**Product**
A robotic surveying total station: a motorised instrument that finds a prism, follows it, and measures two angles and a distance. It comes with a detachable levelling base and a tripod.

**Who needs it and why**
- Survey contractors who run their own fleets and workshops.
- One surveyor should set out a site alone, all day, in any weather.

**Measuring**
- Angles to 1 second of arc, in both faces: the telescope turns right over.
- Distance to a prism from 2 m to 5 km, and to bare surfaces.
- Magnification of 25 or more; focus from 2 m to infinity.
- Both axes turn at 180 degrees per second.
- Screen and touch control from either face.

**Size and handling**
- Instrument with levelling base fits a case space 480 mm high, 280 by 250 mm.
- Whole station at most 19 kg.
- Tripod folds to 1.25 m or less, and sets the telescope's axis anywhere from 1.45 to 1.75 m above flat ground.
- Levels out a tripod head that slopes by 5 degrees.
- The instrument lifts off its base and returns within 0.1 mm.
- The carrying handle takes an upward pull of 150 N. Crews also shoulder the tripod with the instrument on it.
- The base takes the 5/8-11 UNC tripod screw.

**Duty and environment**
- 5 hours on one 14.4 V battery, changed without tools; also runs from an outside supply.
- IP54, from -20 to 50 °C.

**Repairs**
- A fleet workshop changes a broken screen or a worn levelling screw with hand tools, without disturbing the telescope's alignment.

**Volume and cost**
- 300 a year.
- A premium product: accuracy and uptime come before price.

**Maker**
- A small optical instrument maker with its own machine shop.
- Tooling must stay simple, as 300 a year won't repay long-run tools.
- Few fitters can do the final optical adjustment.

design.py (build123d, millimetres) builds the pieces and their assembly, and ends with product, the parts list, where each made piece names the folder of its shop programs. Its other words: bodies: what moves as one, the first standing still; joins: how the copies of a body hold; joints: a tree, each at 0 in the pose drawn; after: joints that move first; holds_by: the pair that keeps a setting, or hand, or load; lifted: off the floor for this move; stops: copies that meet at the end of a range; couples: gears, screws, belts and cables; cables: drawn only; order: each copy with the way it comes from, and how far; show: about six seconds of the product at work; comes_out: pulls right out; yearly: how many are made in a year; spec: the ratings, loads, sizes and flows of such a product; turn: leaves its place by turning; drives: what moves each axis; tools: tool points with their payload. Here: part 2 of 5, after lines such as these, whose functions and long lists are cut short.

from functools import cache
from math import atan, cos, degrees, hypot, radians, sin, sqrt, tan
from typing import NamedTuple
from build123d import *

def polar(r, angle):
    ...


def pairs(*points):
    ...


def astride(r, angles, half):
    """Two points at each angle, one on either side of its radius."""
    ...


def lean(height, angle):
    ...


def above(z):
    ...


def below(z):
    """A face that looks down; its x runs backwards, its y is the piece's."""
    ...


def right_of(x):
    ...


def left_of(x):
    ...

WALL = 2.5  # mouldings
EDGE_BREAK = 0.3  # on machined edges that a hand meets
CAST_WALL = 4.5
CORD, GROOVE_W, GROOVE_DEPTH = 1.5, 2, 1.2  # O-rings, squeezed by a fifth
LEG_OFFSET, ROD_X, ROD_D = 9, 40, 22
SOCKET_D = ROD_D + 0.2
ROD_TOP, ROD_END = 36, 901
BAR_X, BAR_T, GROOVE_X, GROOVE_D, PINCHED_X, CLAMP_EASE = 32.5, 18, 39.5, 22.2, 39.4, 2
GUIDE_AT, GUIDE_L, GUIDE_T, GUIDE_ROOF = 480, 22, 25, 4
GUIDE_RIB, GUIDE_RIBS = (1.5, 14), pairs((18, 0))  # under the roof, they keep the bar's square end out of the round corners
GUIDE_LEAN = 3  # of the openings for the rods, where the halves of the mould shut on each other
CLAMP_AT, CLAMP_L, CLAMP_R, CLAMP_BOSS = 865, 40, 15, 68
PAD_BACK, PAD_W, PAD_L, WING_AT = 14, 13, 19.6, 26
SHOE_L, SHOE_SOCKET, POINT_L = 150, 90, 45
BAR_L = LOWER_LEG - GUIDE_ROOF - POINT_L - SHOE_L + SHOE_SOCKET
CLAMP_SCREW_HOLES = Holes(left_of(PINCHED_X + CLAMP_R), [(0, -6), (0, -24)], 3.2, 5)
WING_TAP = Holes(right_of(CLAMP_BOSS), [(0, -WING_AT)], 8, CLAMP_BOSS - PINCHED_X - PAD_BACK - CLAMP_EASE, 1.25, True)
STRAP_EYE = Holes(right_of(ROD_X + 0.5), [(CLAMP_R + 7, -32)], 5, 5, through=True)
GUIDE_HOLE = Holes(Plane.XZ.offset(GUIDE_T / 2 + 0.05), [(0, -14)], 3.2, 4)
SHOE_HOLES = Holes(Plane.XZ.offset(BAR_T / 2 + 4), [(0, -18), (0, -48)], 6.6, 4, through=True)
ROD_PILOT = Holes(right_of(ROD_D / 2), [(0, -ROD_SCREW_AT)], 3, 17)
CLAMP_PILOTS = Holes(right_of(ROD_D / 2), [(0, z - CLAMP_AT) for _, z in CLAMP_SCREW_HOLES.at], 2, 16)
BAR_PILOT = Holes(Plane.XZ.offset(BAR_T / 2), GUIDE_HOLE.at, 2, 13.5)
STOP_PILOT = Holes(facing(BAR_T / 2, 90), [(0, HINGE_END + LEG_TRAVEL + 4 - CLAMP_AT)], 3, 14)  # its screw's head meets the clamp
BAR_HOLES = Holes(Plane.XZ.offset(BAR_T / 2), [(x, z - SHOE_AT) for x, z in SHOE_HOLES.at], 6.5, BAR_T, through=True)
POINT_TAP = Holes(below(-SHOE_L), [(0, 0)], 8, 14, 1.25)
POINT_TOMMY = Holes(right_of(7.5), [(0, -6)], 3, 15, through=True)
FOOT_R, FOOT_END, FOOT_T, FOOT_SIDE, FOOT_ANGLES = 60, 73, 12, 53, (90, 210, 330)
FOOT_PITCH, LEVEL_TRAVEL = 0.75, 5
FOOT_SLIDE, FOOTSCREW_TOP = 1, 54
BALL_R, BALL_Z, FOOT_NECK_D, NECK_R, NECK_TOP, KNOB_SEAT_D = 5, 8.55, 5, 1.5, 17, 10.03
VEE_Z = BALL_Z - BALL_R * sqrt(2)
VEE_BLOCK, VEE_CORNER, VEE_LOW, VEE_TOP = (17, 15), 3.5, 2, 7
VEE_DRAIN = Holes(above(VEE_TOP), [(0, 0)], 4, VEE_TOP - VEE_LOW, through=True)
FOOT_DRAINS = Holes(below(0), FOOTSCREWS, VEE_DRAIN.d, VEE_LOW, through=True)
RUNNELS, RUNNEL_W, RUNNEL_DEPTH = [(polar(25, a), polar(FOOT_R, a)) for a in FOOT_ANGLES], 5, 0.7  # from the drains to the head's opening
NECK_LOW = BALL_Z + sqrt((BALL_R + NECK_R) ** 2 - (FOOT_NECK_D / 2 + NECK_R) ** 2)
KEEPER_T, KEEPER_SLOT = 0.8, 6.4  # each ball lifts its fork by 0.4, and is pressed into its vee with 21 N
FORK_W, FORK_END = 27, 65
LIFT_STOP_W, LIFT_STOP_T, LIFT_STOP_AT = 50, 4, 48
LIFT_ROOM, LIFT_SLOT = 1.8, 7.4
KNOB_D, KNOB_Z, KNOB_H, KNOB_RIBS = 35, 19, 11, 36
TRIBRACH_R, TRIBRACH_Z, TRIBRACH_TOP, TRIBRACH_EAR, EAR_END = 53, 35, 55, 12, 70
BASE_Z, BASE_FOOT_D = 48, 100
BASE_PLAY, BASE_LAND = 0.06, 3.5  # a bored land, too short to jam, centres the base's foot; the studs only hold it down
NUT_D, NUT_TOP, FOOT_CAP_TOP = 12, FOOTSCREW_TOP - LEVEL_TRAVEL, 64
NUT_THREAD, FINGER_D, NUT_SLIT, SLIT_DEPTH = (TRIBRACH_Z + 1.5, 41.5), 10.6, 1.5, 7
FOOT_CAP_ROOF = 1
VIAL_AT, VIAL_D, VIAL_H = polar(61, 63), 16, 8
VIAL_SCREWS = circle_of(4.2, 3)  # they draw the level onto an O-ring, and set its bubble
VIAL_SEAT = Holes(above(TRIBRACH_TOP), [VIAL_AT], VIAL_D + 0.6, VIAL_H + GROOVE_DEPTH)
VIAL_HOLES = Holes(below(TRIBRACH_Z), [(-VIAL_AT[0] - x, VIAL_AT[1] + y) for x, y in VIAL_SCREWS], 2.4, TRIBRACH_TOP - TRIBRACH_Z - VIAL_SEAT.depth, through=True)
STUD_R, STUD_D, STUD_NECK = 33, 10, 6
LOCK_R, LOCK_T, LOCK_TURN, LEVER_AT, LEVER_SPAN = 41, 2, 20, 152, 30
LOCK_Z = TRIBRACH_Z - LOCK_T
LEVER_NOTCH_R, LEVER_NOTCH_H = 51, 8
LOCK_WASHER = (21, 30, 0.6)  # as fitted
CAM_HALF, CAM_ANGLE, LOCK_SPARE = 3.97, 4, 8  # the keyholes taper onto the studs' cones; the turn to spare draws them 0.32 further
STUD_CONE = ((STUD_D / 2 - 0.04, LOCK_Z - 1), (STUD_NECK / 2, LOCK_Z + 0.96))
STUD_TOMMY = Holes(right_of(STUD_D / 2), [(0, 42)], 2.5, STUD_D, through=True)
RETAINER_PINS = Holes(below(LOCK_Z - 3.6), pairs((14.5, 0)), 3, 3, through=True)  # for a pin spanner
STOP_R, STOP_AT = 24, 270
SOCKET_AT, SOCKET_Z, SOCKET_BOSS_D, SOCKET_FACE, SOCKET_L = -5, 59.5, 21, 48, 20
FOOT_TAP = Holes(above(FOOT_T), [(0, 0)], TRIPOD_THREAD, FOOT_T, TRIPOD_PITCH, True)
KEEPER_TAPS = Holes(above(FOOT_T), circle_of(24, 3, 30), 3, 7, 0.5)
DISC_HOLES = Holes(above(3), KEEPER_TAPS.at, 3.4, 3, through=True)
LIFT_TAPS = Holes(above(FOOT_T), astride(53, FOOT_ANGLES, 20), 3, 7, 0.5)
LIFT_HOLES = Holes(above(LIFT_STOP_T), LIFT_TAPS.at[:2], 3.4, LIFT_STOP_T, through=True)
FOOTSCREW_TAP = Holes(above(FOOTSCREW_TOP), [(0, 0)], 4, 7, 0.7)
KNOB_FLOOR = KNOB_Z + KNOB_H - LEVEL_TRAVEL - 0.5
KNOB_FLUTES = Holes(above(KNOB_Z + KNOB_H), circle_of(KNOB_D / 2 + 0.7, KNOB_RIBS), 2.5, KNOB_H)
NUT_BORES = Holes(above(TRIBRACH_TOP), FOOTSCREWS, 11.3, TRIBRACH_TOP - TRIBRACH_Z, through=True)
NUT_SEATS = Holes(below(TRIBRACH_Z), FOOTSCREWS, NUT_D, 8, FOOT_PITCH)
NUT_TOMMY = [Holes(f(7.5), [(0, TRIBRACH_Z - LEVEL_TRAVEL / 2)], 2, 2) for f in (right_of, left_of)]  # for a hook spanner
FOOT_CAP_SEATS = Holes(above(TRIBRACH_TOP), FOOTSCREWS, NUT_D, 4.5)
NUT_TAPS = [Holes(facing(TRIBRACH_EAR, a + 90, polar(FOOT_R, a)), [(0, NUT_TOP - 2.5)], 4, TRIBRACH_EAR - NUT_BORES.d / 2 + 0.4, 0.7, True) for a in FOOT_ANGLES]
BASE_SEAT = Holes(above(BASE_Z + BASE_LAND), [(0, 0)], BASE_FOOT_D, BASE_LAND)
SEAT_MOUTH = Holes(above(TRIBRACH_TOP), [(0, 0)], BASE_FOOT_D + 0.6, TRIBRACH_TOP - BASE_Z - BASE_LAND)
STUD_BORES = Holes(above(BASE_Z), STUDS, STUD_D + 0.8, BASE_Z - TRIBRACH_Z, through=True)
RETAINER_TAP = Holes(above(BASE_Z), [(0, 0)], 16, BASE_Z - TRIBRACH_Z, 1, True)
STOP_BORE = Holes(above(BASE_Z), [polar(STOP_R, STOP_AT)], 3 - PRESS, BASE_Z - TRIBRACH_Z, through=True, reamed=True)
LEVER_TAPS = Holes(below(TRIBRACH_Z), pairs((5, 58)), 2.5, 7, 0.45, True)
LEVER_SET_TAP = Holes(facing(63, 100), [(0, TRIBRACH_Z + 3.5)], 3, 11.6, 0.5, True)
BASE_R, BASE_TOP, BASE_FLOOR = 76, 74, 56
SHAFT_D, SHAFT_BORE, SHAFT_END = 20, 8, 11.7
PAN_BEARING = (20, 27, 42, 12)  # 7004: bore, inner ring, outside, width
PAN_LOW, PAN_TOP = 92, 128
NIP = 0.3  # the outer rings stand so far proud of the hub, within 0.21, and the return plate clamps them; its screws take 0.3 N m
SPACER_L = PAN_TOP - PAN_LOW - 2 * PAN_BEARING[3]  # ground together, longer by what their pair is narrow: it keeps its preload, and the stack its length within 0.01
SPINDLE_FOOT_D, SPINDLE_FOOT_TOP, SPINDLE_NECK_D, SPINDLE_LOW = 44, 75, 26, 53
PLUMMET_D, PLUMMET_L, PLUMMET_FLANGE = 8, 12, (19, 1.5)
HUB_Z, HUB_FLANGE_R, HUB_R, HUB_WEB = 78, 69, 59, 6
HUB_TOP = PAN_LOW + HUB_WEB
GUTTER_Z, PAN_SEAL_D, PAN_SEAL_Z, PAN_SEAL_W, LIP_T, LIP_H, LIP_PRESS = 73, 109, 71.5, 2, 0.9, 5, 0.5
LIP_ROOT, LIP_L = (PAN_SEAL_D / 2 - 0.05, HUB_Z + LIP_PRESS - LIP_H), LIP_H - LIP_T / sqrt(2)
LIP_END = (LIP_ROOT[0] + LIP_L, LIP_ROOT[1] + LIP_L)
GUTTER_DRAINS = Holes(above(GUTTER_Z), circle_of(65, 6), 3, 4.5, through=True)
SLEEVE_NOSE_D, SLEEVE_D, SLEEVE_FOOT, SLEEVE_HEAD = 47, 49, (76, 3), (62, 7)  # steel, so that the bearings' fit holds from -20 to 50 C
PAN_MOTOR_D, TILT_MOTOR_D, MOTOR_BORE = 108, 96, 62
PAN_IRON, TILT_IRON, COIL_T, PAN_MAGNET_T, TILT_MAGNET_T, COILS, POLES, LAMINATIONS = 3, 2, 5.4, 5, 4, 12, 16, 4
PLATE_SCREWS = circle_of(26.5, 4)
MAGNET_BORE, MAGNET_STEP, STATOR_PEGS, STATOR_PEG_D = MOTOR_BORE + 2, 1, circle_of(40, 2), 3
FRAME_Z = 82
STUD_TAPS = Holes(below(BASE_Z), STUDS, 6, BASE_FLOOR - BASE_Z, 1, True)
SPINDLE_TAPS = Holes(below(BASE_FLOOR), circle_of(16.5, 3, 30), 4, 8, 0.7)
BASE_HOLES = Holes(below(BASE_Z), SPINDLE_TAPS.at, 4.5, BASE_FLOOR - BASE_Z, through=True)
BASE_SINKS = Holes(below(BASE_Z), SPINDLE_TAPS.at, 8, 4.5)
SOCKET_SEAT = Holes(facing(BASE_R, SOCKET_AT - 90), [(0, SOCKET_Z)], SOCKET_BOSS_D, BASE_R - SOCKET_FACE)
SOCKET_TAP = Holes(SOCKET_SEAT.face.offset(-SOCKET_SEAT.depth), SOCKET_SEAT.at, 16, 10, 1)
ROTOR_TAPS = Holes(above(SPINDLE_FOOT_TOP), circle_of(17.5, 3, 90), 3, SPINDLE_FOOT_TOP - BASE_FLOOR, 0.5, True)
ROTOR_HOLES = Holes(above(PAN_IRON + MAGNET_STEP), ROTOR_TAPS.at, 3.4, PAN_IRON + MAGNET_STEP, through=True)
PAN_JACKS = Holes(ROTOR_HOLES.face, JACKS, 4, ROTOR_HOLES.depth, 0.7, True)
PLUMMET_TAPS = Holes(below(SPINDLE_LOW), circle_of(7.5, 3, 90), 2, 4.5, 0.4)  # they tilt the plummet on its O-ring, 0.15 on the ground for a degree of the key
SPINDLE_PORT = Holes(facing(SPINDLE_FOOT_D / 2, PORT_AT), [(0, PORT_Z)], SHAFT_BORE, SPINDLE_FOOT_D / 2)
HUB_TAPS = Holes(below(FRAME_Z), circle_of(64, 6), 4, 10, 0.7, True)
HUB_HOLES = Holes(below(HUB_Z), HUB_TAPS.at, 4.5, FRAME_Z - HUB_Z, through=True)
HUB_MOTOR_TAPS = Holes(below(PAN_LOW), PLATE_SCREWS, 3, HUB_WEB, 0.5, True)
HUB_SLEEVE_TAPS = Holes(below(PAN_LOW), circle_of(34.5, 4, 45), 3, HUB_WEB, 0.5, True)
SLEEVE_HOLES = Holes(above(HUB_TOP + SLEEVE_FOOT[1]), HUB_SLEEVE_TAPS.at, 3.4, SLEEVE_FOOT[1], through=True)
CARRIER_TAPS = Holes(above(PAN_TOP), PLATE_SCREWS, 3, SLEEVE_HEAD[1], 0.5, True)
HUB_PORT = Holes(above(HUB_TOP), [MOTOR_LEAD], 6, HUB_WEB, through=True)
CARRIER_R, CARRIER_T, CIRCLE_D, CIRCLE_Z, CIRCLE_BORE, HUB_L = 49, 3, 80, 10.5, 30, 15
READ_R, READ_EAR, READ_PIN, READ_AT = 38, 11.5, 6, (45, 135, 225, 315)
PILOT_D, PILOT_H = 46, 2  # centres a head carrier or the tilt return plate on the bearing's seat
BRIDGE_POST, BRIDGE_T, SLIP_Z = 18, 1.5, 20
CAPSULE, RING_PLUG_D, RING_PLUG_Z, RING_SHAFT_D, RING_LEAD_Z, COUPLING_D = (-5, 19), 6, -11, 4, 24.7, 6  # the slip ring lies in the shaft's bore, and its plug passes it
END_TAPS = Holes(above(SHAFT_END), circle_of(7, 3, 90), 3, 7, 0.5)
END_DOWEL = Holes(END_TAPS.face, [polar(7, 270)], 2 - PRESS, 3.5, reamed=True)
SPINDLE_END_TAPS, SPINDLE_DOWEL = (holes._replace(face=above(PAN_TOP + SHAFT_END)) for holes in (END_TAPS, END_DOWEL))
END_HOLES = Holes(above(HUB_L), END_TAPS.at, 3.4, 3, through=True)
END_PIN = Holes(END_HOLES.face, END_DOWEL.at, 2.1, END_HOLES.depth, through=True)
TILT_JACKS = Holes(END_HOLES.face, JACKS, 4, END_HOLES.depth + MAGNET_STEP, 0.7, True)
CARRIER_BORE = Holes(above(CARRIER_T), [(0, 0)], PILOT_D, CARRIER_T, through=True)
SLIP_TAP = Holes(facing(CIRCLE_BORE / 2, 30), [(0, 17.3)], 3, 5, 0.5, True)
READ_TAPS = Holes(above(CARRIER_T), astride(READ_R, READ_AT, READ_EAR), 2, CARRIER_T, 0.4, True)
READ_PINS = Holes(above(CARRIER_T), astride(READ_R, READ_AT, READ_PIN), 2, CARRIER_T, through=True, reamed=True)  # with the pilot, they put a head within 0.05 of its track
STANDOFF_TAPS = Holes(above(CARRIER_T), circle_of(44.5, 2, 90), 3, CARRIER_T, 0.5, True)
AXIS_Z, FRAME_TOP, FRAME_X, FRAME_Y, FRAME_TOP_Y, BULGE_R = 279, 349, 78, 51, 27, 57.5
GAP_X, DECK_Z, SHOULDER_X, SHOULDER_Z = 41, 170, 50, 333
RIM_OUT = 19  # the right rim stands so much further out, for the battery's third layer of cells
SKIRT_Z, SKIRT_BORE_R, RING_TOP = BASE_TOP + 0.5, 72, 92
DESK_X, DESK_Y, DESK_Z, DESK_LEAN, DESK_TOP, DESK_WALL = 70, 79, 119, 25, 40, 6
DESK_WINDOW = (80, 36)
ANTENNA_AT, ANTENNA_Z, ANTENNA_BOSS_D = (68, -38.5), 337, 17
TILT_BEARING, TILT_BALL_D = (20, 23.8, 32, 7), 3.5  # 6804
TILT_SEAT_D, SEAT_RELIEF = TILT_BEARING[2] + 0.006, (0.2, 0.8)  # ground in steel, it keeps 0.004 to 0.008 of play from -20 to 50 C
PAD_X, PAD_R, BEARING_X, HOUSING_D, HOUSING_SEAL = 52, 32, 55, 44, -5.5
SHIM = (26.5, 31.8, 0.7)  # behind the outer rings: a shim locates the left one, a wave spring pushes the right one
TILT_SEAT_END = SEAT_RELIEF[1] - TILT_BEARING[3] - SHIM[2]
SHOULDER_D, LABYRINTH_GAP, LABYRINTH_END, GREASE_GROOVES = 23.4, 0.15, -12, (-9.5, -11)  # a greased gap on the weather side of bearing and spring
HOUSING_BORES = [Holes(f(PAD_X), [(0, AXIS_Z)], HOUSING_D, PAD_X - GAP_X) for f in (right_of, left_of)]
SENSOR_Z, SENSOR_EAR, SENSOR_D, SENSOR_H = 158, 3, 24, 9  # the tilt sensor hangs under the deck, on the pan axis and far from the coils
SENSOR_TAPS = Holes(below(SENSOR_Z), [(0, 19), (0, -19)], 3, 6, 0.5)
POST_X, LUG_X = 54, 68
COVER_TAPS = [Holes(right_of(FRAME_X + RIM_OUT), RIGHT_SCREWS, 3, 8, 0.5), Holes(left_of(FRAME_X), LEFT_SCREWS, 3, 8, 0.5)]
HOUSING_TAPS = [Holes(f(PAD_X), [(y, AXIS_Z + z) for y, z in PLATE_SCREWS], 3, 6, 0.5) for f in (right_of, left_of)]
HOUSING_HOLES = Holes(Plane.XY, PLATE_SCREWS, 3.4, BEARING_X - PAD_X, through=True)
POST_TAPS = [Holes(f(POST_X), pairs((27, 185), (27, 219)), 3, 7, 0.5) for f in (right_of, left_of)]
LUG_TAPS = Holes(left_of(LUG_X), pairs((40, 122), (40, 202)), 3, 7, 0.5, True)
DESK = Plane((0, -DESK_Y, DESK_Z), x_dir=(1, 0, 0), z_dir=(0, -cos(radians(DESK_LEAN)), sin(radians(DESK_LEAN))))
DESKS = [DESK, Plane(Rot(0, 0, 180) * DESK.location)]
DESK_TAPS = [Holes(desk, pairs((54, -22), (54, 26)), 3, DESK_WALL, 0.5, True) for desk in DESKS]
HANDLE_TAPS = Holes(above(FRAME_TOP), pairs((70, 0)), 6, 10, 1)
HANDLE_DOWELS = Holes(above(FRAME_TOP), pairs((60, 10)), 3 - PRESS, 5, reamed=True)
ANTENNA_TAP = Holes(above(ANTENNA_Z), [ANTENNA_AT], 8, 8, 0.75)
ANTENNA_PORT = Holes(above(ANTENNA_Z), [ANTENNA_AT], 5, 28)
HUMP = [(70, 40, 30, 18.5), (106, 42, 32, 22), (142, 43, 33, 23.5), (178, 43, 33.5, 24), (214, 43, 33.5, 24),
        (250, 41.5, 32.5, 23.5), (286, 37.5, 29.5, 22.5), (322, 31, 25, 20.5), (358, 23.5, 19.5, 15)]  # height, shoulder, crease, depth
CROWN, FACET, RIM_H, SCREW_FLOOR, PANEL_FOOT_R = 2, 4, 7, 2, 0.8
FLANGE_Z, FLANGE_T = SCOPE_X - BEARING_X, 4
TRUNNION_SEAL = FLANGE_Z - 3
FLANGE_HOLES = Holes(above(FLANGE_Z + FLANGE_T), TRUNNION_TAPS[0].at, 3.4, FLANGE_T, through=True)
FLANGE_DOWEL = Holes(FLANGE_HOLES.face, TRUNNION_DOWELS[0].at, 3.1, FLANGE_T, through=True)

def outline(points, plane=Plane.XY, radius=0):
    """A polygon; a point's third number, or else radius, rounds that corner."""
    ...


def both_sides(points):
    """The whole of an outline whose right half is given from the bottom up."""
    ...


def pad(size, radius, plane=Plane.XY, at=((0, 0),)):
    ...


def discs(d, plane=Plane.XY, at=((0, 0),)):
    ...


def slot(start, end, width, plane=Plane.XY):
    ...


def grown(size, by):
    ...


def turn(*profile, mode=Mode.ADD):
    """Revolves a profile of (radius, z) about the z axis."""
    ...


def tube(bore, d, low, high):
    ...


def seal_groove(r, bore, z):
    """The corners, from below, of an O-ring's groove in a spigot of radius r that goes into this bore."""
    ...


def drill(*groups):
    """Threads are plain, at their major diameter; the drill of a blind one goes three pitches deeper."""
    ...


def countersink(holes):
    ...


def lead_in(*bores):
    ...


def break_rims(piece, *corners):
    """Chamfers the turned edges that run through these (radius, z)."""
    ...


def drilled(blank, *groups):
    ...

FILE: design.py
def leg_rod():
    with BuildPart() as rod:
        extrude(discs(ROD_D, above(-ROD_END)), ROD_END - ROD_TOP)
    return rod.part


def make_fixed_rod():
    return drilled(leg_rod(), ROD_PILOT, CLAMP_PILOTS)


def make_clamping_rod():
    return drilled(leg_rod(), ROD_PILOT)


def bar_section(plane=Plane.XY):
    with BuildSketch(plane) as sketch:
        Rectangle(2 * BAR_X, BAR_T)
        with Locations(*pairs((GROOVE_X, 0))):
            Circle(GROOVE_D / 2, mode=Mode.SUBTRACT)
    return sketch.sketch


def make_sliding_bar():
    with BuildPart() as bar:
        extrude(bar_section(above(-GUIDE_ROOF)), -BAR_L)
        drill(BAR_PILOT, STOP_PILOT, BAR_HOLES)
    return bar.part


@cache
def guide_cap_moulding():
    mouth, depth = above(-GUIDE_L), GUIDE_L - WALL
    with BuildPart() as room:
        extrude(pad((80, BAR_T + 2 * lean(depth, 0.6)), 0, mouth), depth, taper=0.6)
        fillet(room.edges().filter_by(Axis.X).group_by(Axis.Z)[-1], GUIDE_ROOF - WALL)
        extrude(pad(GUIDE_RIB, 0, below(-WALL), GUIDE_RIBS), GUIDE_ROOF - WALL, taper=1, mode=Mode.SUBTRACT)
    with BuildPart() as cap:
        extrude(pad((2 * BAR_X + 1, GUIDE_T + 0.3), 1.5, mouth), GUIDE_L, taper=1)
        chamfer(cap.edges().filter_by(Axis.X).group_by(Axis.Z)[-1], 1)
        add(room.part, mode=Mode.SUBTRACT)
        extrude(discs(GROOVE_D + 0.1, mouth, pairs((GROOVE_X, 0))), GUIDE_L, taper=-GUIDE_LEAN, mode=Mode.SUBTRACT)
    return cap.part


def make_guide_cap():
    return drilled(guide_cap_moulding(), GUIDE_HOLE)


@cache
def clamp_room():
    """A round socket for the fixed rod, a long one for the clamping rod with its pad, and the bar's way between them."""
    floor, back = CLAMP_AT - ROD_END, PAD_BACK + CLAMP_EASE
    with BuildPart() as room:
        extrude(discs(SOCKET_D, at=[(-PINCHED_X + 0.1, 0)]), floor)
        extrude(slot((PINCHED_X - 1, 0), (PINCHED_X + CLAMP_EASE, 0), SOCKET_D), floor)
        extrude(pad((2 * BAR_X + 3, BAR_T + 0.5), 0.8), -CLAMP_L)
        extrude(pad((back, PAD_W + 0.6), 0.8, at=[(PINCHED_X + back / 2, 0)]), floor)
    return room.part


@cache
def leg_clamp_casting():
    with BuildPart() as clamp:
        extrude(slot((-PINCHED_X, 0), (ROD_X + 5, 0), 2 * CLAMP_R), -CLAMP_L)
        fillet(clamp.edges().filter_by(Axis.Z, reverse=True), 1.5)
        extrude(discs(18, WING_TAP.face, WING_TAP.at), -16)
        for x, z, d in ((ROD_X - 2, -32, 14), (-ROD_X + 2, -34, 8)):  # the strap eye, and a plain lug
            extrude(slot((CLAMP_R - 3, z), (CLAMP_R + d / 2, z), d, right_of(x)), 2.5, both=True)
        add(clamp_room(), mode=Mode.SUBTRACT)
    return clamp.part


def make_leg_clamp():
    return drilled(leg_clamp_casting(), WING_TAP, CLAMP_SCREW_HOLES, STRAP_EYE)


def make_clamp_pad():  # a saddle, bonded to the rod, that spreads the wing screw's force over the wood
    with BuildPart() as block:
        with BuildSketch():
            Rectangle(PAD_BACK, PAD_W, align=(Align.MIN, Align.CENTER))
            Circle(ROD_D / 2, mode=Mode.SUBTRACT)
        extrude(amount=PAD_L / 2, both=True)
    return block.part


def make_wing_screw():
    with BuildPart() as screw:
        turn((0, 0), (3.2, 0), (4, 0.8), (4, 18), (8, 18), (8, 30), (6, 32), (0, 32))
        extrude(outline(both_sides([(6, 22), (19, 28, 5), (19, 42, 6), (0, 38, 10)]), Plane.XZ), 3.5, both=True)
    return screw.part


@cache
def shoe_room():
    hollow = both_sides([(11, -SHOE_L + 23), (BAR_X - 1, -SHOE_SOCKET - 4)])
    with BuildPart() as room:
        extrude(pad((2 * BAR_X + 0.6, 2 * SHOE_SOCKET), 0, Plane.XZ), BAR_T / 2, both=True)
        extrude(outline(hollow, Plane.XZ, 3), BAR_T / 2, both=True)
        fillet(room.edges(Select.LAST).group_by(Axis.Y)[0], 2)
    return room.part


@cache
def shoe_casting():
    front, back = BAR_T / 2 + SHOE_HOLES.depth, BAR_T / 2
    with BuildPart() as shoe:
        side = both_sides([(9, -SHOE_L), (BAR_X + 4, -SHOE_SOCKET - 8, 10), (BAR_X + 4, 0, 2)])
        extrude(outline(side, SHOE_HOLES.face), -front - back)
        add(shoe_room(), mode=Mode.SUBTRACT)
        extrude(outline(both_sides([(18, -front - 42, 8), (24, -front + 1)]), above(-SHOE_SOCKET)), -6)  # the tread
        extrude(outline([(-front + 1, -SHOE_SOCKET - 5), (-front - 36, -SHOE_SOCKET - 5), (-front + 1, -SHOE_L + 12)], Plane.YZ), 2.5, both=True)
    return shoe.part


def make_shoe():
    return drilled(shoe_casting(), SHOE_HOLES, POINT_TAP)


def make_point():
    with BuildPart() as point:
        turn((0, -POINT_L), (0.7, -POINT_L), (7.5, -12), (7.5, 0), (3, 0), (3, 2.5), (4, 2.5), (4, 11), (3, 12), (0, 12))
        drill(POINT_TOMMY)
    return point.part


# ---- Tribrach
def foot_outline(inset, plane):
    with BuildSketch(plane) as sketch:
        with BuildLine():
            for a in FOOT_ANGLES:
                ThreePointArc(polar(FOOT_END + 9, a), polar(FOOT_SIDE, a + 60), polar(FOOT_END + 9, a + 120))
        make_face()
        RegularPolygon(FOOT_END, 3, major_radius=False, rotation=30, mode=Mode.INTERSECT)
        if inset:
            offset(amount=-inset)
        fillet(sketch.vertices(), 3)
    return sketch.sketch


def make_foot_plate():
    with BuildPart() as plate:
        extrude(foot_outline(0, Plane.XY), FOOT_T)
        for angle, ends in zip(FOOT_ANGLES, RUNNELS):
            extrude(pad(grown(VEE_BLOCK, 0.1), VEE_CORNER + 0.1, above(VEE_LOW).rotated((0, 0, angle)), [(FOOT_R, 0)]), FOOT_T, mode=Mode.SUBTRACT)
            extrude(slot(*ends, RUNNEL_W), RUNNEL_DEPTH, mode=Mode.SUBTRACT)
        drill(FOOT_TAP, KEEPER_TAPS, LIFT_TAPS, FOOT_DRAINS)
    return plate.part


def make_vee_block():
    """Three radial vees hold the ball feet without play, and let them rock and slide as the tribrach tilts."""
    depth = VEE_TOP - VEE_Z
    with BuildPart() as block:
        extrude(pad(VEE_BLOCK, VEE_CORNER, above(VEE_LOW)), VEE_TOP - VEE_LOW)
        extrude(slot(*pairs((FOOT_SLIDE, 0)), 2 * depth, above(VEE_TOP)), 0.7 - depth, taper=45, mode=Mode.SUBTRACT)
        drill(VEE_DRAIN)
    return block.part


def make_keeper_plate():
    half, root, far = FORK_W / 2, LIFT_STOP_AT - 0.5, FOOT_END + 10
    round_fork = both_sides([(half, FORK_END), (half, root, 2), (3 * half, root), (3 * half, far)])
    with BuildPart() as plate:
        extrude(foot_outline(3, Plane.XY), KEEPER_T)
        for angle in FOOT_ANGLES:
            extrude(outline(round_fork, Plane.XY.rotated((0, 0, angle - 90))), KEEPER_T, mode=Mode.SUBTRACT)
            extrude(slot(polar(FOOT_R - FOOT_SLIDE, angle), polar(far, angle), KEEPER_SLOT), KEEPER_T, mode=Mode.SUBTRACT)
        extrude(discs(20), KEEPER_T, mode=Mode.SUBTRACT)
        extrude(discs(3.4, at=KEEPER_TAPS.at), KEEPER_T, mode=Mode.SUBTRACT)
    return plate.part


def make_lift_stop():
    """Its slot is narrower than the ball, and opens the other way from the fork's."""
    with BuildPart() as stop:
        extrude(foot_outline(1, Plane.XY), LIFT_STOP_T)
        extrude(pad((LIFT_STOP_W, 40), 2, at=[(0, LIFT_STOP_AT + 20)]), LIFT_STOP_T, mode=Mode.INTERSECT)
        extrude(pad((FORK_W + 1, 40), 0, at=[(0, FOOT_R)]), LIFT_ROOM, mode=Mode.SUBTRACT)
        extrude(slot((0, 0), (0, FOOT_R + FOOT_SLIDE), LIFT_SLOT), LIFT_STOP_T, mode=Mode.SUBTRACT)
        countersink(LIFT_HOLES)
    return stop.part


def make_keeper_disc():
    with BuildPart() as disc:
        tube(30, 70, 0, DISC_HOLES.depth)
        countersink(DISC_HOLES)
    return disc.part


def make_footscrew():
    neck, seat, ratio = FOOT_NECK_D / 2, KNOB_SEAT_D / 2, BALL_R / (BALL_R + NECK_R)
    blend = ((neck + NECK_R) * ratio, BALL_Z + (NECK_LOW - BALL_Z) * ratio)
    with BuildPart() as screw:
        with BuildSketch(Plane.XZ):  # the ball foot
            with BuildLine():
                TangentArc((0, BALL_Z - BALL_R), blend, tangent=(1, 0))
                TangentArc((neck, NECK_LOW), blend, tangent=(0, -1))
                Polyline((neck, NECK_LOW), (0, NECK_LOW), (0, BALL_Z - BALL_R))
            make_face()
        revolve(axis=Axis.Z)
        turn((0, NECK_LOW), (neck, NECK_LOW), (neck, NECK_TOP, NECK_R), (6, NECK_TOP), (6, KNOB_Z), (seat, KNOB_Z),
             (seat, KNOB_FLOOR - 1), (4.5, KNOB_FLOOR - 0.5), (4, KNOB_FLOOR - 0.5), (4, FOOTSCREW_TOP - 0.5), (3.5, FOOTSCREW_TOP), (0, FOOTSCREW_TOP))  # the knob's seat is knurled
        drill(FOOTSCREW_TAP)
    return screw.part


def make_footscrew_knob():
    r, top = KNOB_D / 2, KNOB_Z + KNOB_H
    with BuildPart() as knob:
        turn((5, KNOB_Z), (r - 1, KNOB_Z), (r, KNOB_Z + 1), (r, top - 1.5), (r - 1.5, top), (8.5, top), (8.5, KNOB_FLOOR), (5, KNOB_FLOOR))
        drill(KNOB_FLUTES)
    return knob.part


def make_footscrew_nut():
    r, low, relief, finger, (start, end) = NUT_D / 2, TRIBRACH_Z - LEVEL_TRAVEL, NUT_D / 2 - 0.55, FINGER_D / 2, NUT_THREAD
    with BuildPart() as nut:
        turn((4, low), (7.5, low), (7.5, TRIBRACH_Z), (relief, TRIBRACH_Z), (relief, start), (r, start), (r, end - r + finger), (finger, end),
             (finger, NUT_TOP - 0.3), (finger - 0.3, NUT_TOP), (4, NUT_TOP))
        for size in ((NUT_D, NUT_SLIT), (NUT_SLIT, NUT_D)):
            extrude(pad(size, 0, above(NUT_TOP)), -SLIT_DEPTH, mode=Mode.SUBTRACT)
        drill(*NUT_TOMMY)
    return nut.part


def make_footscrew_cap():
    r, low, roof = NUT_D / 2 + 0.02, TRIBRACH_TOP - FOOT_CAP_SEATS.depth, FOOT_CAP_TOP - FOOT_CAP_ROOF
    with BuildPart() as cap:
        turn((5, low), (r - 0.3, low), (r, low + 0.8), (r, TRIBRACH_TOP), (6.8, TRIBRACH_TOP), (6.8, FOOT_CAP_TOP, 1.5), (0, FOOT_CAP_TOP), (0, roof), (5, roof))
    return cap.part


def make_tribrach_body():
    with BuildPart() as body:
        with BuildSketch(above(TRIBRACH_Z)) as plan:
            Circle(TRIBRACH_R)
            with PolarLocations(EAR_END / 2, 3, FOOT_ANGLES[0]):
                Rectangle(EAR_END, 2 * TRIBRACH_EAR)
            with Locations(VIAL_AT):
                Circle(VIAL_D / 2 + 3)
            Polygon((0, 0), (VIAL_AT[0], VIAL_AT[1] + VIAL_D / 2 + 2.5), (TRIBRACH_EAR, EAR_END), align=None)
            fillet([v for v in plan.vertices() if hypot(v.X, v.Y) > EAR_END and is_corner(plan.edges(), v)], 4)
            fillet([v for v in plan.vertices() if is_corner(plan.edges(), v)], 5.5)
        extrude(amount=TRIBRACH_TOP - TRIBRACH_Z)
        chamfer(body.edges().filter_by(Plane.XY), EDGE_BREAK)
        extrude(slot((0, 0), polar(TRIBRACH_R + 5, SOCKET_AT - 90), SOCKET_BOSS_D + 3, above(BASE_Z)), 10, mode=Mode.SUBTRACT)
        notch = arc_slot(LEVER_NOTCH_R + 5.5, LEVER_AT - LEVER_SPAN / 2 - LOCK_SPARE + 2, LEVER_SPAN + LOCK_SPARE + LOCK_TURN - 4, 11)
        extrude(Pos(0, 0, TRIBRACH_Z) * notch, LEVER_NOTCH_H, both=True, mode=Mode.SUBTRACT)
        drill(VIAL_SEAT, VIAL_HOLES, *NUT_TAPS, NUT_BORES, NUT_SEATS, FOOT_CAP_SEATS, SEAT_MOUTH, BASE_SEAT, STUD_BORES, RETAINER_TAP, STOP_BORE)
    return body.part


def is_corner(edges, vertex):
    ways = [e % end for e in edges for end in (0, 1) if (e @ end - Vector(vertex)).length < 1e-4]
    return abs(ways[0].dot(ways[1])) < 0.999


def arc_slot(r, start, sweep, width):
    with BuildSketch() as sketch:
        with BuildLine(mode=Mode.PRIVATE):
            path = CenterArc((0, 0), r, start, sweep)
        SlotArc(path, width)
    return sketch.sketch


def keyhole(angle):
    """Its slot narrows from the eye that lets a stud through, and so draws the stud down by its cone."""
    turns = (-LOCK_SPARE, 0, LOCK_TURN)
    halves = [CAM_HALF + lean(STUD_R * radians(a), CAM_ANGLE) for a in turns]
    inner, outer = ([polar(STUD_R + side * half, angle - a) for a, half in zip(turns, halves)] for side in (-1, 1))
    with BuildSketch() as sketch:
        with BuildLine():
            flank = ThreePointArc(*outer)
            Line(outer[2], inner[2])
            ThreePointArc(*reversed(inner))
            TangentArc(outer[0], inner[0], tangent=-(flank % 0))
        make_face()
        with Locations(polar(STUD_R, angle - LOCK_TURN)):
            Circle(STUD_D / 2 + 0.5)
    return sketch.sketch


def make_lock_ring():
    arm = Plane.XY.rotated((0, 0, LEVER_AT - 90))
    with BuildPart() as ring:
        tube(20.2, 2 * LOCK_R, 0, LOCK_T)
        extrude(pad((18, 26), 2, arm, [(0, 49)]), LOCK_T)
        extrude(discs(2.9, arm, LEVER_TAPS.at), LOCK_T, mode=Mode.SUBTRACT)
        for angle in FOOT_ANGLES:
            extrude(keyhole(angle), LOCK_T, both=True, mode=Mode.SUBTRACT)
        extrude(arc_slot(STOP_R, STOP_AT - LOCK_TURN + 0.3, LOCK_SPARE + LOCK_TURN - 0.3, 3.3), LOCK_T, both=True, mode=Mode.SUBTRACT)
    return ring.part


def make_lock_lever():
    with BuildPart() as lever:
        with BuildSketch(above(TRIBRACH_Z)) as plan:
            Circle(63)
            Circle(LEVER_NOTCH_R + 0.5, mode=Mode.SUBTRACT)
            Polygon((0, 0), polar(80, 90 - LEVER_SPAN / 2), polar(80, 90 + LEVER_SPAN / 2), align=None, mode=Mode.INTERSECT)
            fillet(plan.vertices(), 2)
        extrude(amount=LEVER_TAPS.depth)
        drill(LEVER_TAPS, LEVER_SET_TAP)
    return lever.part


def make_lock_retainer():
    under = LOCK_Z - LOCK_WASHER[2]
    with BuildPart() as retainer:
        turn((5, under - 3), (18, under - 3), (19, under - 2), (19, under), (10, under), (10, TRIBRACH_Z), (7.2, TRIBRACH_Z), (7.2, TRIBRACH_Z + 2),
             (8, TRIBRACH_Z + 2), (8, TRIBRACH_Z + 10.2), (7.2, TRIBRACH_Z + 11), (5, TRIBRACH_Z + 11))
        drill(RETAINER_PINS)
    return retainer.part


def make_vial():
    with BuildPart() as vial:
        turn((0, 0), (VIAL_D / 2, 0), (VIAL_D / 2, VIAL_H + 1, 1), (0, VIAL_H + 1))
        extrude(discs(2, at=VIAL_SCREWS), 4.8, mode=Mode.SUBTRACT)
    return vial.part


# ---- Base and pan axis
def make_base():
    foot, lip, seal = (BASE_FOOT_D - BASE_PLAY) / 2, SKIRT_BORE_R - 0.5, PAN_SEAL_D / 2
    with BuildPart() as base:
        turn((SHAFT_D / 2, BASE_Z), (foot - 1, BASE_Z), (foot, BASE_Z + 1), (foot, 57), (foot + 1.5, 58), (foot + 1.5, 63), (58, 68), (BASE_R, 70), (BASE_R, BASE_TOP),
             (lip, BASE_TOP), (lip, BASE_TOP + 3), (lip - 2, BASE_TOP + 3), (lip - 2, GUTTER_Z), (seal, GUTTER_Z), (seal, PAN_SEAL_Z), (43, PAN_SEAL_Z), (42, PAN_SEAL_Z - 1), (42, BASE_FLOOR, 1),
             (SHAFT_D / 2 + 0.5, BASE_FLOOR), (SHAFT_D / 2, BASE_FLOOR - 0.5))
        break_rims(base, (BASE_R, 70), (BASE_R, BASE_TOP), (lip, BASE_TOP + 3), (lip - 2, BASE_TOP + 3))
        drill(STUD_TAPS, BASE_HOLES, BASE_SINKS, GUTTER_DRAINS, SOCKET_SEAT, SOCKET_TAP)
    return base.part


def make_pan_seal():
    """Its body dams the gutter. Its lip leans outward, so that water presses it shut."""
    (r, top), across = LIP_ROOT, LIP_T / sqrt(2)
    bore = r - PAN_SEAL_W
    with BuildPart() as seal:
        turn((bore, PAN_SEAL_Z), (r, PAN_SEAL_Z), LIP_ROOT, LIP_END, (LIP_END[0] - across, HUB_Z + LIP_PRESS), (r - 2 * across, top), (bore, top))
    return seal.part


def make_stud():
    r, neck = STUD_D / 2 - 0.04, STUD_NECK / 2
    with BuildPart() as stud:
        turn((0, LOCK_Z - 4), (r - 1.5, LOCK_Z - 4), (r, LOCK_Z - 2.5), *STUD_CONE, (neck, TRIBRACH_Z + 1), (r, TRIBRACH_Z + 1),
             (r, BASE_Z), (2.3, BASE_Z), (2.3, BASE_Z + 2), (3, BASE_Z + 2), (3, BASE_FLOOR + 0.3), (2.3, BASE_FLOOR + 1), (0, BASE_FLOOR + 1))
        drill(STUD_TOMMY)
    return stud.part


def make_socket_housing():
    r = SOCKET_BOSS_D / 2 - 0.1
    with BuildPart() as housing:
        turn((6, -6), (7.4, -6), (8, -5.4), (8, -1.6), (7.3, -1.6), (7.3, 0), (r, 0), (r, SOCKET_L, 1), (7.5, SOCKET_L), (7.5, SOCKET_L - 2), (6, SOCKET_L - 2))
    return housing.part


def keyed_header(low, high):
    """It takes the round plug of a lead that runs through a shaft."""
    tube(0, RING_PLUG_D, low, high)
    extrude(pad((2, 1.2), 0, above(low), [(RING_PLUG_D / 2, 0)]), 4, mode=Mode.SUBTRACT)


def make_socket():
    with BuildPart() as socket:  # size 1 push-pull socket, M12 x 1
        turn((0, -16), (6, -16), (6, 0), (7, 0), (7, 1.5), (4.5, 1.5), (4.5, -7), (3, -7), (3, -1), (0, -1))
        keyed_header(-22, -16)
    return socket.part


def make_spindle():
    r, bore, end, low, neck, room = SHAFT_D / 2, SHAFT_BORE / 2, PAN_TOP + SHAFT_END, SPINDLE_LOW, SPINDLE_NECK_D / 2 - 0.02, PLUMMET_D / 2 + 0.5
    with BuildPart() as spindle:
        turn((room, low), (r - 0.5, low), (r - 0.01, low + 0.5), (r - 0.01, BASE_FLOOR), (SPINDLE_FOOT_D / 2, BASE_FLOOR), (SPINDLE_FOOT_D / 2, SPINDLE_FOOT_TOP),
             (neck, SPINDLE_FOOT_TOP), (neck, PAN_LOW), (r, PAN_LOW), (r, end - 0.5), (r - 0.5, end), (bore, end), (bore, low + PLUMMET_L + 1), (room, low + PLUMMET_L + 1))
        drill(SPINDLE_TAPS, ROTOR_TAPS, PLUMMET_TAPS, SPINDLE_PORT, SPINDLE_END_TAPS, SPINDLE_DOWEL)
    return spindle.part


def make_laser_plummet():
    """It is set with the tribrach off: the alidade is held and the base turned, until the dot stands still."""
    d, t = PLUMMET_FLANGE
    with BuildPart() as plummet:
        add(flat_ring(4, d, t, (2.4, PLUMMET_TAPS.at)))
        tube(0, PLUMMET_D, 1, t + GROOVE_DEPTH + PLUMMET_L)
    return plummet.part


def make_pan_hub():
    bore, plate, wall, under = SLEEVE_NOSE_D / 2, PAN_MOTOR_D / 2 + 0.15, HUB_R - 3.5, PAN_LOW + NIP
    with BuildPart() as hub:
        turn((wall, HUB_Z), (HUB_FLANGE_R, HUB_Z), (HUB_FLANGE_R, FRAME_Z), (HUB_R - 0.03, FRAME_Z), (HUB_R - 0.03, HUB_TOP - 1), (HUB_R - 1, HUB_TOP),
             (bore + 0.5, HUB_TOP), (bore, HUB_TOP - 0.5), (bore, under), (plate, under), (plate, PAN_LOW - 1.5), (wall, PAN_LOW - PAN_IRON))
        drill(HUB_HOLES, HUB_MOTOR_TAPS, HUB_SLEEVE_TAPS, HUB_PORT)
    return hub.part


def pilot(z):
    """The corners of a pilot that stands on the face at z, from its root up."""
    r = PILOT_D / 2 - 0.015
    return (r, z), (r, z + PILOT_H - 0.4), (r - 0.4, z + PILOT_H)


def make_bearing_sleeve():
    seat, nose, r, low = PAN_BEARING[2] / 2, SLEEVE_NOSE_D / 2 - 0.015, SLEEVE_D / 2, PAN_LOW + 0.5
    foot, foot_top, head, head_low = SLEEVE_FOOT[0] / 2, HUB_TOP + SLEEVE_FOOT[1], SLEEVE_HEAD[0] / 2, PAN_TOP - SLEEVE_HEAD[1]
    with BuildPart() as sleeve:
        turn((seat + 0.5, low), (nose - 0.5, low), (nose, low + 0.5), (nose, HUB_TOP), (foot, HUB_TOP), (foot, foot_top), (r, foot_top), (r, head_low), (head, head_low), (head, PAN_TOP),
             *pilot(PAN_TOP), (18.5, PAN_TOP + PILOT_H), (18.5, PAN_TOP), (seat, PAN_TOP), (seat, low + 0.5))
        drill(SLEEVE_HOLES, CARRIER_TAPS)
    return sleeve.part


def ring_of(bore, d, height):
    with BuildPart() as ring:
        tube(bore, d, 0, height)
    return ring.part


def make_inner_spacer():
    return ring_of(SHAFT_D + 0.1, SPINDLE_NECK_D, SPACER_L)


def make_outer_spacer():
    return ring_of(36, PAN_BEARING[2] - 0.1, SPACER_L)


def flat_ring(bore, d, thickness, *holes):
    """A ring cut from sheet; holes are (diameter, places)."""
    with BuildPart() as ring:
        tube(bore, d, 0, thickness)
        for size, places in holes:
            extrude(discs(size, at=places), thickness, mode=Mode.SUBTRACT)
    return ring.part


def make_pan_rotor():
    bore, step, r, top = SPINDLE_NECK_D / 2, MAGNET_BORE / 2 - 0.03, PAN_MOTOR_D / 2, PAN_IRON + MAGNET_STEP
    with BuildPart() as rotor:
        turn((bore + 0.5, 0), (r, 0), (r, PAN_IRON), (step, PAN_IRON), (step, top - 0.3), (step - 0.3, top), (bore, top), (bore, 0.5))
        drill(ROTOR_HOLES, PAN_JACKS)
    return rotor.part

def make_pan_return_plate():
    return flat_ring(37, PAN_MOTOR_D, PAN_IRON, (3.4, PLATE_SCREWS), (HUB_PORT.d, HUB_PORT.at), (STATOR_PEG_D + 0.2, STATOR_PEGS))


def make_tilt_return_plate():
    """One of a bonded stack of electrical steel, which drags a fifth as much as mild steel."""
    return flat_ring(PILOT_D + 0.2, TILT_MOTOR_D, TILT_IRON / LAMINATIONS, (3.4, PLATE_SCREWS), (STATOR_PEG_D + 0.2, STATOR_PEGS))


def make_stator(d):
    """Twelve air-cored coils on their carrier ring."""
    inner, outer, half = MOTOR_BORE / 2 + 1.5, d / 2 - 0.3, 180 / COILS - 1
    with BuildPart() as stator:
        tube(MOTOR_BORE, d, 0, 1)
        with BuildSketch(above(1)):
            with PolarLocations(0, COILS):
                add(outline([polar(inner, -half), polar(outer, -half), polar(outer, half), polar(inner, half)], radius=3))
            with PolarLocations((inner + outer) / 2 - 1, COILS):
                RectangleRounded(outer - inner - 9, 6, 1.5, mode=Mode.SUBTRACT)
        extrude(amount=COIL_T - 1)
        extrude(discs(STATOR_PEG_D, at=STATOR_PEGS), -1.5)
    return stator.part


def make_magnet_ring(d, thickness):
    with BuildPart() as magnets:
        tube(MAGNET_BORE, d - 1, 0, thickness)
        with BuildSketch(above(thickness)):
            with PolarLocations((d + MOTOR_BORE) / 4, POLES):
                Rectangle(30, 1)
        extrude(amount=-2, mode=Mode.SUBTRACT)
    return magnets.part


# ---- Encoder and slip ring, the same on both axes
def shaft_cap_bore():
    """The inside of a hub that sits on the end of a shaft, from the top down."""
    r = SHAFT_D / 2 + 0.015
    return (SHAFT_BORE / 2, HUB_L), (SHAFT_BORE / 2, HUB_L - 3), (r, HUB_L - 3), (r, 0.4), (r + 0.4, 0)


def make_circle_hub():
    """The code disc is centred on it to 0.005 under a microscope while its cement sets."""
    r = CIRCLE_BORE / 2 - 0.05
    with BuildPart() as hub:
        turn(*shaft_cap_bore(), (11.8, 0), (11.8, 1), (14, 3), (14, 7.5), (20, 7.5), (20, CIRCLE_Z), (r, CIRCLE_Z), (r, SLIP_Z - 0.5), (r - 0.5, SLIP_Z), (10.5, SLIP_Z), (10.5, HUB_L))
        drill(END_HOLES, END_PIN, SLIP_TAP)
    return hub.part


def carrier_blank():
    return flat_ring(PILOT_D - 0.6, 2 * CARRIER_R, CARRIER_T, (3.4, PLATE_SCREWS))


def make_head_carrier():
    return drilled(carrier_blank(), CARRIER_BORE, READ_TAPS, READ_PINS, STANDOFF_TAPS)


def make_read_head():
    ears = astride(READ_R, [0], READ_EAR)
    with BuildPart() as head:
        extrude(pad((14, 16), 1, at=[(READ_R, 0)]), CIRCLE_Z - CARRIER_T - 1)
        extrude(slot(*ears, 6), 2)
        extrude(discs(2.4, at=ears), 2, mode=Mode.SUBTRACT)
        extrude(discs(READ_PINS.d - 0.03, at=astride(READ_R, [0], READ_PIN)), -2)
    return head.part


def make_bridge():
    with BuildPart() as bridge:
        extrude(slot(*STANDOFF_TAPS.at, 12), BRIDGE_T)
        extrude(discs(3.4, at=STANDOFF_TAPS.at), BRIDGE_T, mode=Mode.SUBTRACT)
        extrude(discs(COUPLING_D), BRIDGE_T, mode=Mode.SUBTRACT)
    return bridge.part


def make_slip_ring():
    """A capsule with bearings of its own between rings and brushes."""
    with BuildPart() as capsule:
        tube(0, SHAFT_BORE - 0.04, *CAPSULE)
        extrude(discs(RING_SHAFT_D + 0.06, above(CAPSULE[1])), -20, mode=Mode.SUBTRACT)
        keyed_header(RING_PLUG_Z, CAPSULE[0])
    return capsule.part


def make_slip_ring_shaft():
    with BuildPart() as shaft:
        tube(0, RING_SHAFT_D, CAPSULE[1] - 19.95, RING_LEAD_Z + 1.3)
    return shaft.part


def make_ring_coupling():
    """It holds the slip ring's shaft against turning, and gives way to run-out and end float."""
    bore, r, rim = RING_SHAFT_D / 2 - 0.04, COUPLING_D / 2, COUPLING_D / 2 + 1
    with BuildPart() as bush:
        turn((bore, -1), (r - 0.3, -1), (r + 0.04, 0), (r + 0.04, BRIDGE_T), (rim, BRIDGE_T), (rim, BRIDGE_T + 1), (bore, BRIDGE_T + 1))
    return bush.part


# ---- Tilt axis
def make_trunnion():
    r, bore, low = SHAFT_D / 2, SHAFT_BORE / 2, FLANGE_Z - 6
    with BuildPart() as trunnion:
        turn((bore, low), (r - 0.5, low), (r - 0.01, low + 0.5), *seal_groove(r - 0.01, SHAFT_D, TRUNNION_SEAL), (r - 0.01, FLANGE_Z), (20.5, FLANGE_Z), (20.5, FLANGE_Z + FLANGE_T),
             (SHOULDER_D / 2, FLANGE_Z + FLANGE_T), (SHOULDER_D / 2, -TILT_BEARING[3]), (r, -TILT_BEARING[3]), (r, SHAFT_END - 0.5), (r - 0.5, SHAFT_END), (bore, SHAFT_END))
        countersink(FLANGE_HOLES)
        drill(FLANGE_DOWEL, END_TAPS, END_DOWEL)
    return trunnion.part


def tilt_bearing_ring(outer):
    """The row of balls goes with the outer ring and its shields, and runs in the inner ring's groove."""
    bore, shoulder, d, width = TILT_BEARING
    with BuildPart() as ring:
        tube(*((shoulder + 0.6, d) if outer else (bore, shoulder)), 0, width)
        with Locations((0, 0, width / 2)):
            Torus((bore + d) / 4, TILT_BALL_D / 2 - 0.01 * outer, mode=Mode.ADD if outer else Mode.SUBTRACT)
    return ring.part


def make_bearing_housing():
    seat, floor, spigot, flange = TILT_SEAT_D / 2, -TILT_BEARING[3] - SHIM[2], HOUSING_D / 2 - 0.015, PAD_X - BEARING_X
    gap, relief = SHOULDER_D / 2 + LABYRINTH_GAP, seat + SEAT_RELIEF[0]
    grooves = [corner for z in GREASE_GROOVES for corner in ((gap, z + 0.8), (gap + 1, z + 0.8), (gap + 1, z), (gap, z))]
    with BuildPart() as housing:
        turn((gap, LABYRINTH_END), (spigot - 0.5, LABYRINTH_END), (spigot, LABYRINTH_END + 0.5), *seal_groove(spigot, HOUSING_D, HOUSING_SEAL), (spigot, flange), (30.5, flange), (30.5, 0),
             *pilot(0), (seat + 0.4, PILOT_H), (seat, PILOT_H - 0.4), (seat, TILT_SEAT_END), (relief, TILT_SEAT_END), (relief, floor), (gap, floor), *grooves)
        drill(HOUSING_HOLES)
    return housing.part


def make_tilt_rotor():
    face, step, r = HUB_L - END_HOLES.depth, MAGNET_BORE / 2 - 0.03, TILT_MOTOR_D / 2
    with BuildPart() as rotor:
        turn(*shaft_cap_bore(), (11.8, 0), (11.8, 1), (13.5, 3), (13.5, face - MAGNET_STEP, 1), (step - 0.3, face - MAGNET_STEP), (step, face - MAGNET_STEP + 0.3), (step, face), (r, face), (r, HUB_L))
        drill(END_HOLES, END_PIN, TILT_JACKS)
    return rotor.part


# ---- Frame
def upright_outline(inset, plane, low=FRAME_Z, high=FRAME_TOP):
    """An upright seen along the tilt axis: straight below, swelling round the axis, narrow under the handle."""
    with BuildSketch() as sketch:
        neck = [(FRAME_TOP_Y + 7 - inset, AXIS_Z), (FRAME_TOP_Y + 7 - inset, 300), (FRAME_TOP_Y + (FRAME_TOP - high + inset) / 7 - inset, high - inset)]
        Polygon(*both_sides([(FRAME_Y - inset, low + inset), (FRAME_Y - inset, AXIS_Z), *neck]), align=None)
        with Locations((0, AXIS_Z)):
            Circle(BULGE_R - inset, mode=Mode.ADD)
        fillet([v for v in sketch.vertices() if 230 < v.Y < 270], 45 + inset)
        fillet([v for v in sketch.vertices() if 310 < v.Y < 332], 16 + inset / 4)
    return plane * sketch.sketch


def desk_point(along, depth=0.0):
    """(y, z) of a point on the front display's seat, or that far behind it."""
    point = DESK.from_local_coords((0, along, -depth))
    return (point.Y, point.Z)


def fork_gap(grow):
    """The room between the uprights, drafted from the parting at y = 0."""
    def section(y):
        g = grow + lean(abs(y), 1.1)
        rise = (SHOULDER_X - GAP_X) / (FRAME_TOP - SHOULDER_Z)
        return outline(both_sides([(GAP_X + g, DECK_Z - g, 6 + g), (GAP_X + g, SHOULDER_Z - g / 4, 20), (SHOULDER_X + 10 * rise + g, FRAME_TOP + 10 - g / 4)]), Plane.XZ.offset(y))
    with BuildPart() as gap:
        loft([section(y) for y in (-100, 0, 100)], ruled=True)
    return gap.part


@cache
def frame_outside(stock=0.0):
    """The casting's outer body, with stock on the faces that are machined."""
    (y0, z0), (y1, z1) = desk_point(-45), desk_point(DESK_TOP)
    with BuildPart() as desks:
        extrude(outline(both_sides([(-y0, z0), (-y1, z1, 2), (FRAME_Y - 3, z1 + 5)]), Plane.YZ), FRAME_X, both=True)
        if stock:
            face = [(-y, z) for y, z in (desk_point(-45, -stock), desk_point(DESK_TOP - 6, -stock), desk_point(DESK_TOP - 2, 1))]
            extrude(outline(both_sides(face), Plane.YZ), FRAME_X, both=True)
        flank = lean(110, 1.1)
        extrude(outline(both_sides([(DESK_X + 1 - flank, -110), (DESK_X + 1, 0), (DESK_X + 1 - flank, 110)])), DECK_Z, mode=Mode.INTERSECT)
    with BuildPart() as frame:
        extrude(upright_outline(0, right_of(RIM_OUT / 2), FRAME_Z - 2, FRAME_TOP + stock), FRAME_X + RIM_OUT / 2 + stock, both=True)
        add(fork_gap(0), mode=Mode.SUBTRACT)
        inner_edges = [e for e in frame.edges() if all(abs((e @ t).X) < SHOULDER_X + 3 and abs((e @ t).Y) > 20 for t in (0, 0.5, 1))]
        fillet(inner_edges, 3)
        add(desks.part)
        keel = FRAME_Z - lean(FRAME_Y, 1.1)
        extrude(outline(both_sides([(110, 60), (110, keel + flank), (0, keel)]), Plane.YZ), 120, both=True, mode=Mode.SUBTRACT)
        extrude(discs(2 * BASE_R, above(FRAME_Z + 2)), SKIRT_Z - FRAME_Z - 2 - 2 * stock)
        extrude(slot(ANTENNA_AT, (ANTENNA_AT[0], -15), ANTENNA_BOSS_D, above(ANTENNA_Z)), -45)
    return frame.part


def rim_bosses(points, plane):
    """Bosses for a cover's screws, each tied to the nearest wall."""
    with BuildSketch(plane) as sketch:
        for y, z in points:
            add(slot((y, z), (y * 1.6, z) if z > 100 else (y * 1.3, z - 12), 10))
            if z < 100:
                add(outline([(y, z), (y * 1.6, z), (y * 1.6, z - 20), (y, z - 20)]))
    return sketch.sketch


@cache
def frame_room(stock=0.0, reach=1.0):
    """The casting's core: both uprights and the room between them, out to reach beyond the rims."""
    (y0, z0), (y1, z1) = desk_point(-32, DESK_WALL), desk_point(DESK_TOP - 4, DESK_WALL)
    with BuildPart() as room:
        extrude(upright_outline(CAST_WALL, right_of(RIM_OUT / 2), FRAME_Z + 0.5, FRAME_TOP - HANDLE_TAPS.depth + CAST_WALL), FRAME_X + RIM_OUT / 2 + reach, both=True)
        extrude(outline(both_sides([(-y0, z0, 2), (-y1, z1, 3), (FRAME_Y - 8, z1 + 6)]), Plane.YZ), DESK_X - CAST_WALL - 1, both=True)
        add(fork_gap(CAST_WALL), mode=Mode.SUBTRACT)
        extrude(discs(2 * SKIRT_BORE_R, above(RING_TOP)), -10, mode=Mode.SUBTRACT)
        extrude(discs(12, HANDLE_TAPS.face, HANDLE_TAPS.at), -HANDLE_TAPS.depth - 7, mode=Mode.SUBTRACT)
        extrude(discs(9, SENSOR_TAPS.face.offset(stock), SENSOR_TAPS.at), SENSOR_Z - DECK_Z - stock, mode=Mode.SUBTRACT)
        for side, covers, posts in zip((right_of, left_of), COVER_TAPS, POST_TAPS):
            extrude(discs(2 * PAD_R, side(PAD_X + stock), [(0, AXIS_Z)]), GAP_X - PAD_X - stock, mode=Mode.SUBTRACT)
            extrude(discs(9, side(POST_X + stock), posts.at), -10 - stock, mode=Mode.SUBTRACT)
            extrude(rim_bosses(covers.at, covers.face.offset(reach)), -14 - reach, mode=Mode.SUBTRACT)
        extrude(rim_bosses(LUG_TAPS.at, LUG_TAPS.face.offset(-1.5)), 1.5 - LUG_TAPS.depth, mode=Mode.SUBTRACT)
        extrude(discs(8, LUG_TAPS.face.offset(stock), LUG_TAPS.at), -2 - stock, mode=Mode.SUBTRACT)
        extrude(discs(2 * (HUB_R - stock), above(SKIRT_Z)), RING_TOP + 1 - SKIRT_Z)
        extrude(discs(2 * (SKIRT_BORE_R - stock), above(FRAME_Z - stock)), -12)
    return room.part


@cache
def make_frame():
    with BuildPart() as frame:
        add(frame_outside())
        add(frame_room(), mode=Mode.SUBTRACT)
        for desk in DESKS:
            seat = frame.faces().filter_by(desk).sort_by_distance(desk.origin)[0]
            chamfer(seat.edges().sort_by(Axis.Z)[:-1], EDGE_BREAK)
            extrude(pad(DESK_WINDOW, 8, desk), -DESK_WALL, mode=Mode.SUBTRACT)
        drill(*HOUSING_BORES, *COVER_TAPS, *HOUSING_TAPS, *POST_TAPS, LUG_TAPS, *DESK_TAPS, HUB_TAPS, SENSOR_TAPS, HANDLE_TAPS, HANDLE_DOWELS, ANTENNA_TAP, ANTENNA_PORT)
        lead_in(*HOUSING_BORES)
    return frame.part


# ---- Side covers
def hump_section(height, shoulder, crease, depth, inset):
    shoulder, crease, top = shoulder - 0.8 * inset, crease - 0.3 * inset, depth - inset
    half = [(crease, top), (shoulder, depth - FACET - 0.72 * inset), (shoulder + 5.5 - 0.2 * inset, -2)]
    with BuildSketch(Plane.XZ.offset(-height)) as sketch:
        with BuildLine():
            Polyline(*half, *((-x, z) for x, z in reversed(half)))
            ThreePointArc((-crease, top), (0, top + CROWN), (crease, top))
        make_face()
    return sketch.sketch


@cache
def cover_body(inset=0.0):
    """A side cover as one solid: a bevelled rim that follows the frame, and a crowned panel. With an inset, the room inside."""
    with BuildPart() as limit:
        loft([upright_outline(inset + lean(z, 2), above(z)) for z in (0, 30)], ruled=True)
    with BuildPart() as body:
        rim = [(-1, -2), (-1, RIM_H - 1), (8 - 0.6 * inset, RIM_H + 5.5 - 0.3 * inset)]
        loft([upright_outline(by, above(z - 1.25 * inset)) for by, z in rim], ruled=True)
        loft([hump_section(*row, inset) for row in HUMP])
        add(limit.part, mode=Mode.INTERSECT)
    return body.part


def screw_posts(points):
    """They are drawn out toward the wall, so that no slit is left beside them."""
    with BuildPart() as posts:
        for x, y in points:
            extrude(slot((x, y), (x + 3 * x / abs(x), y), 9.8, above(-1)), 30, taper=-1)
    return posts.part
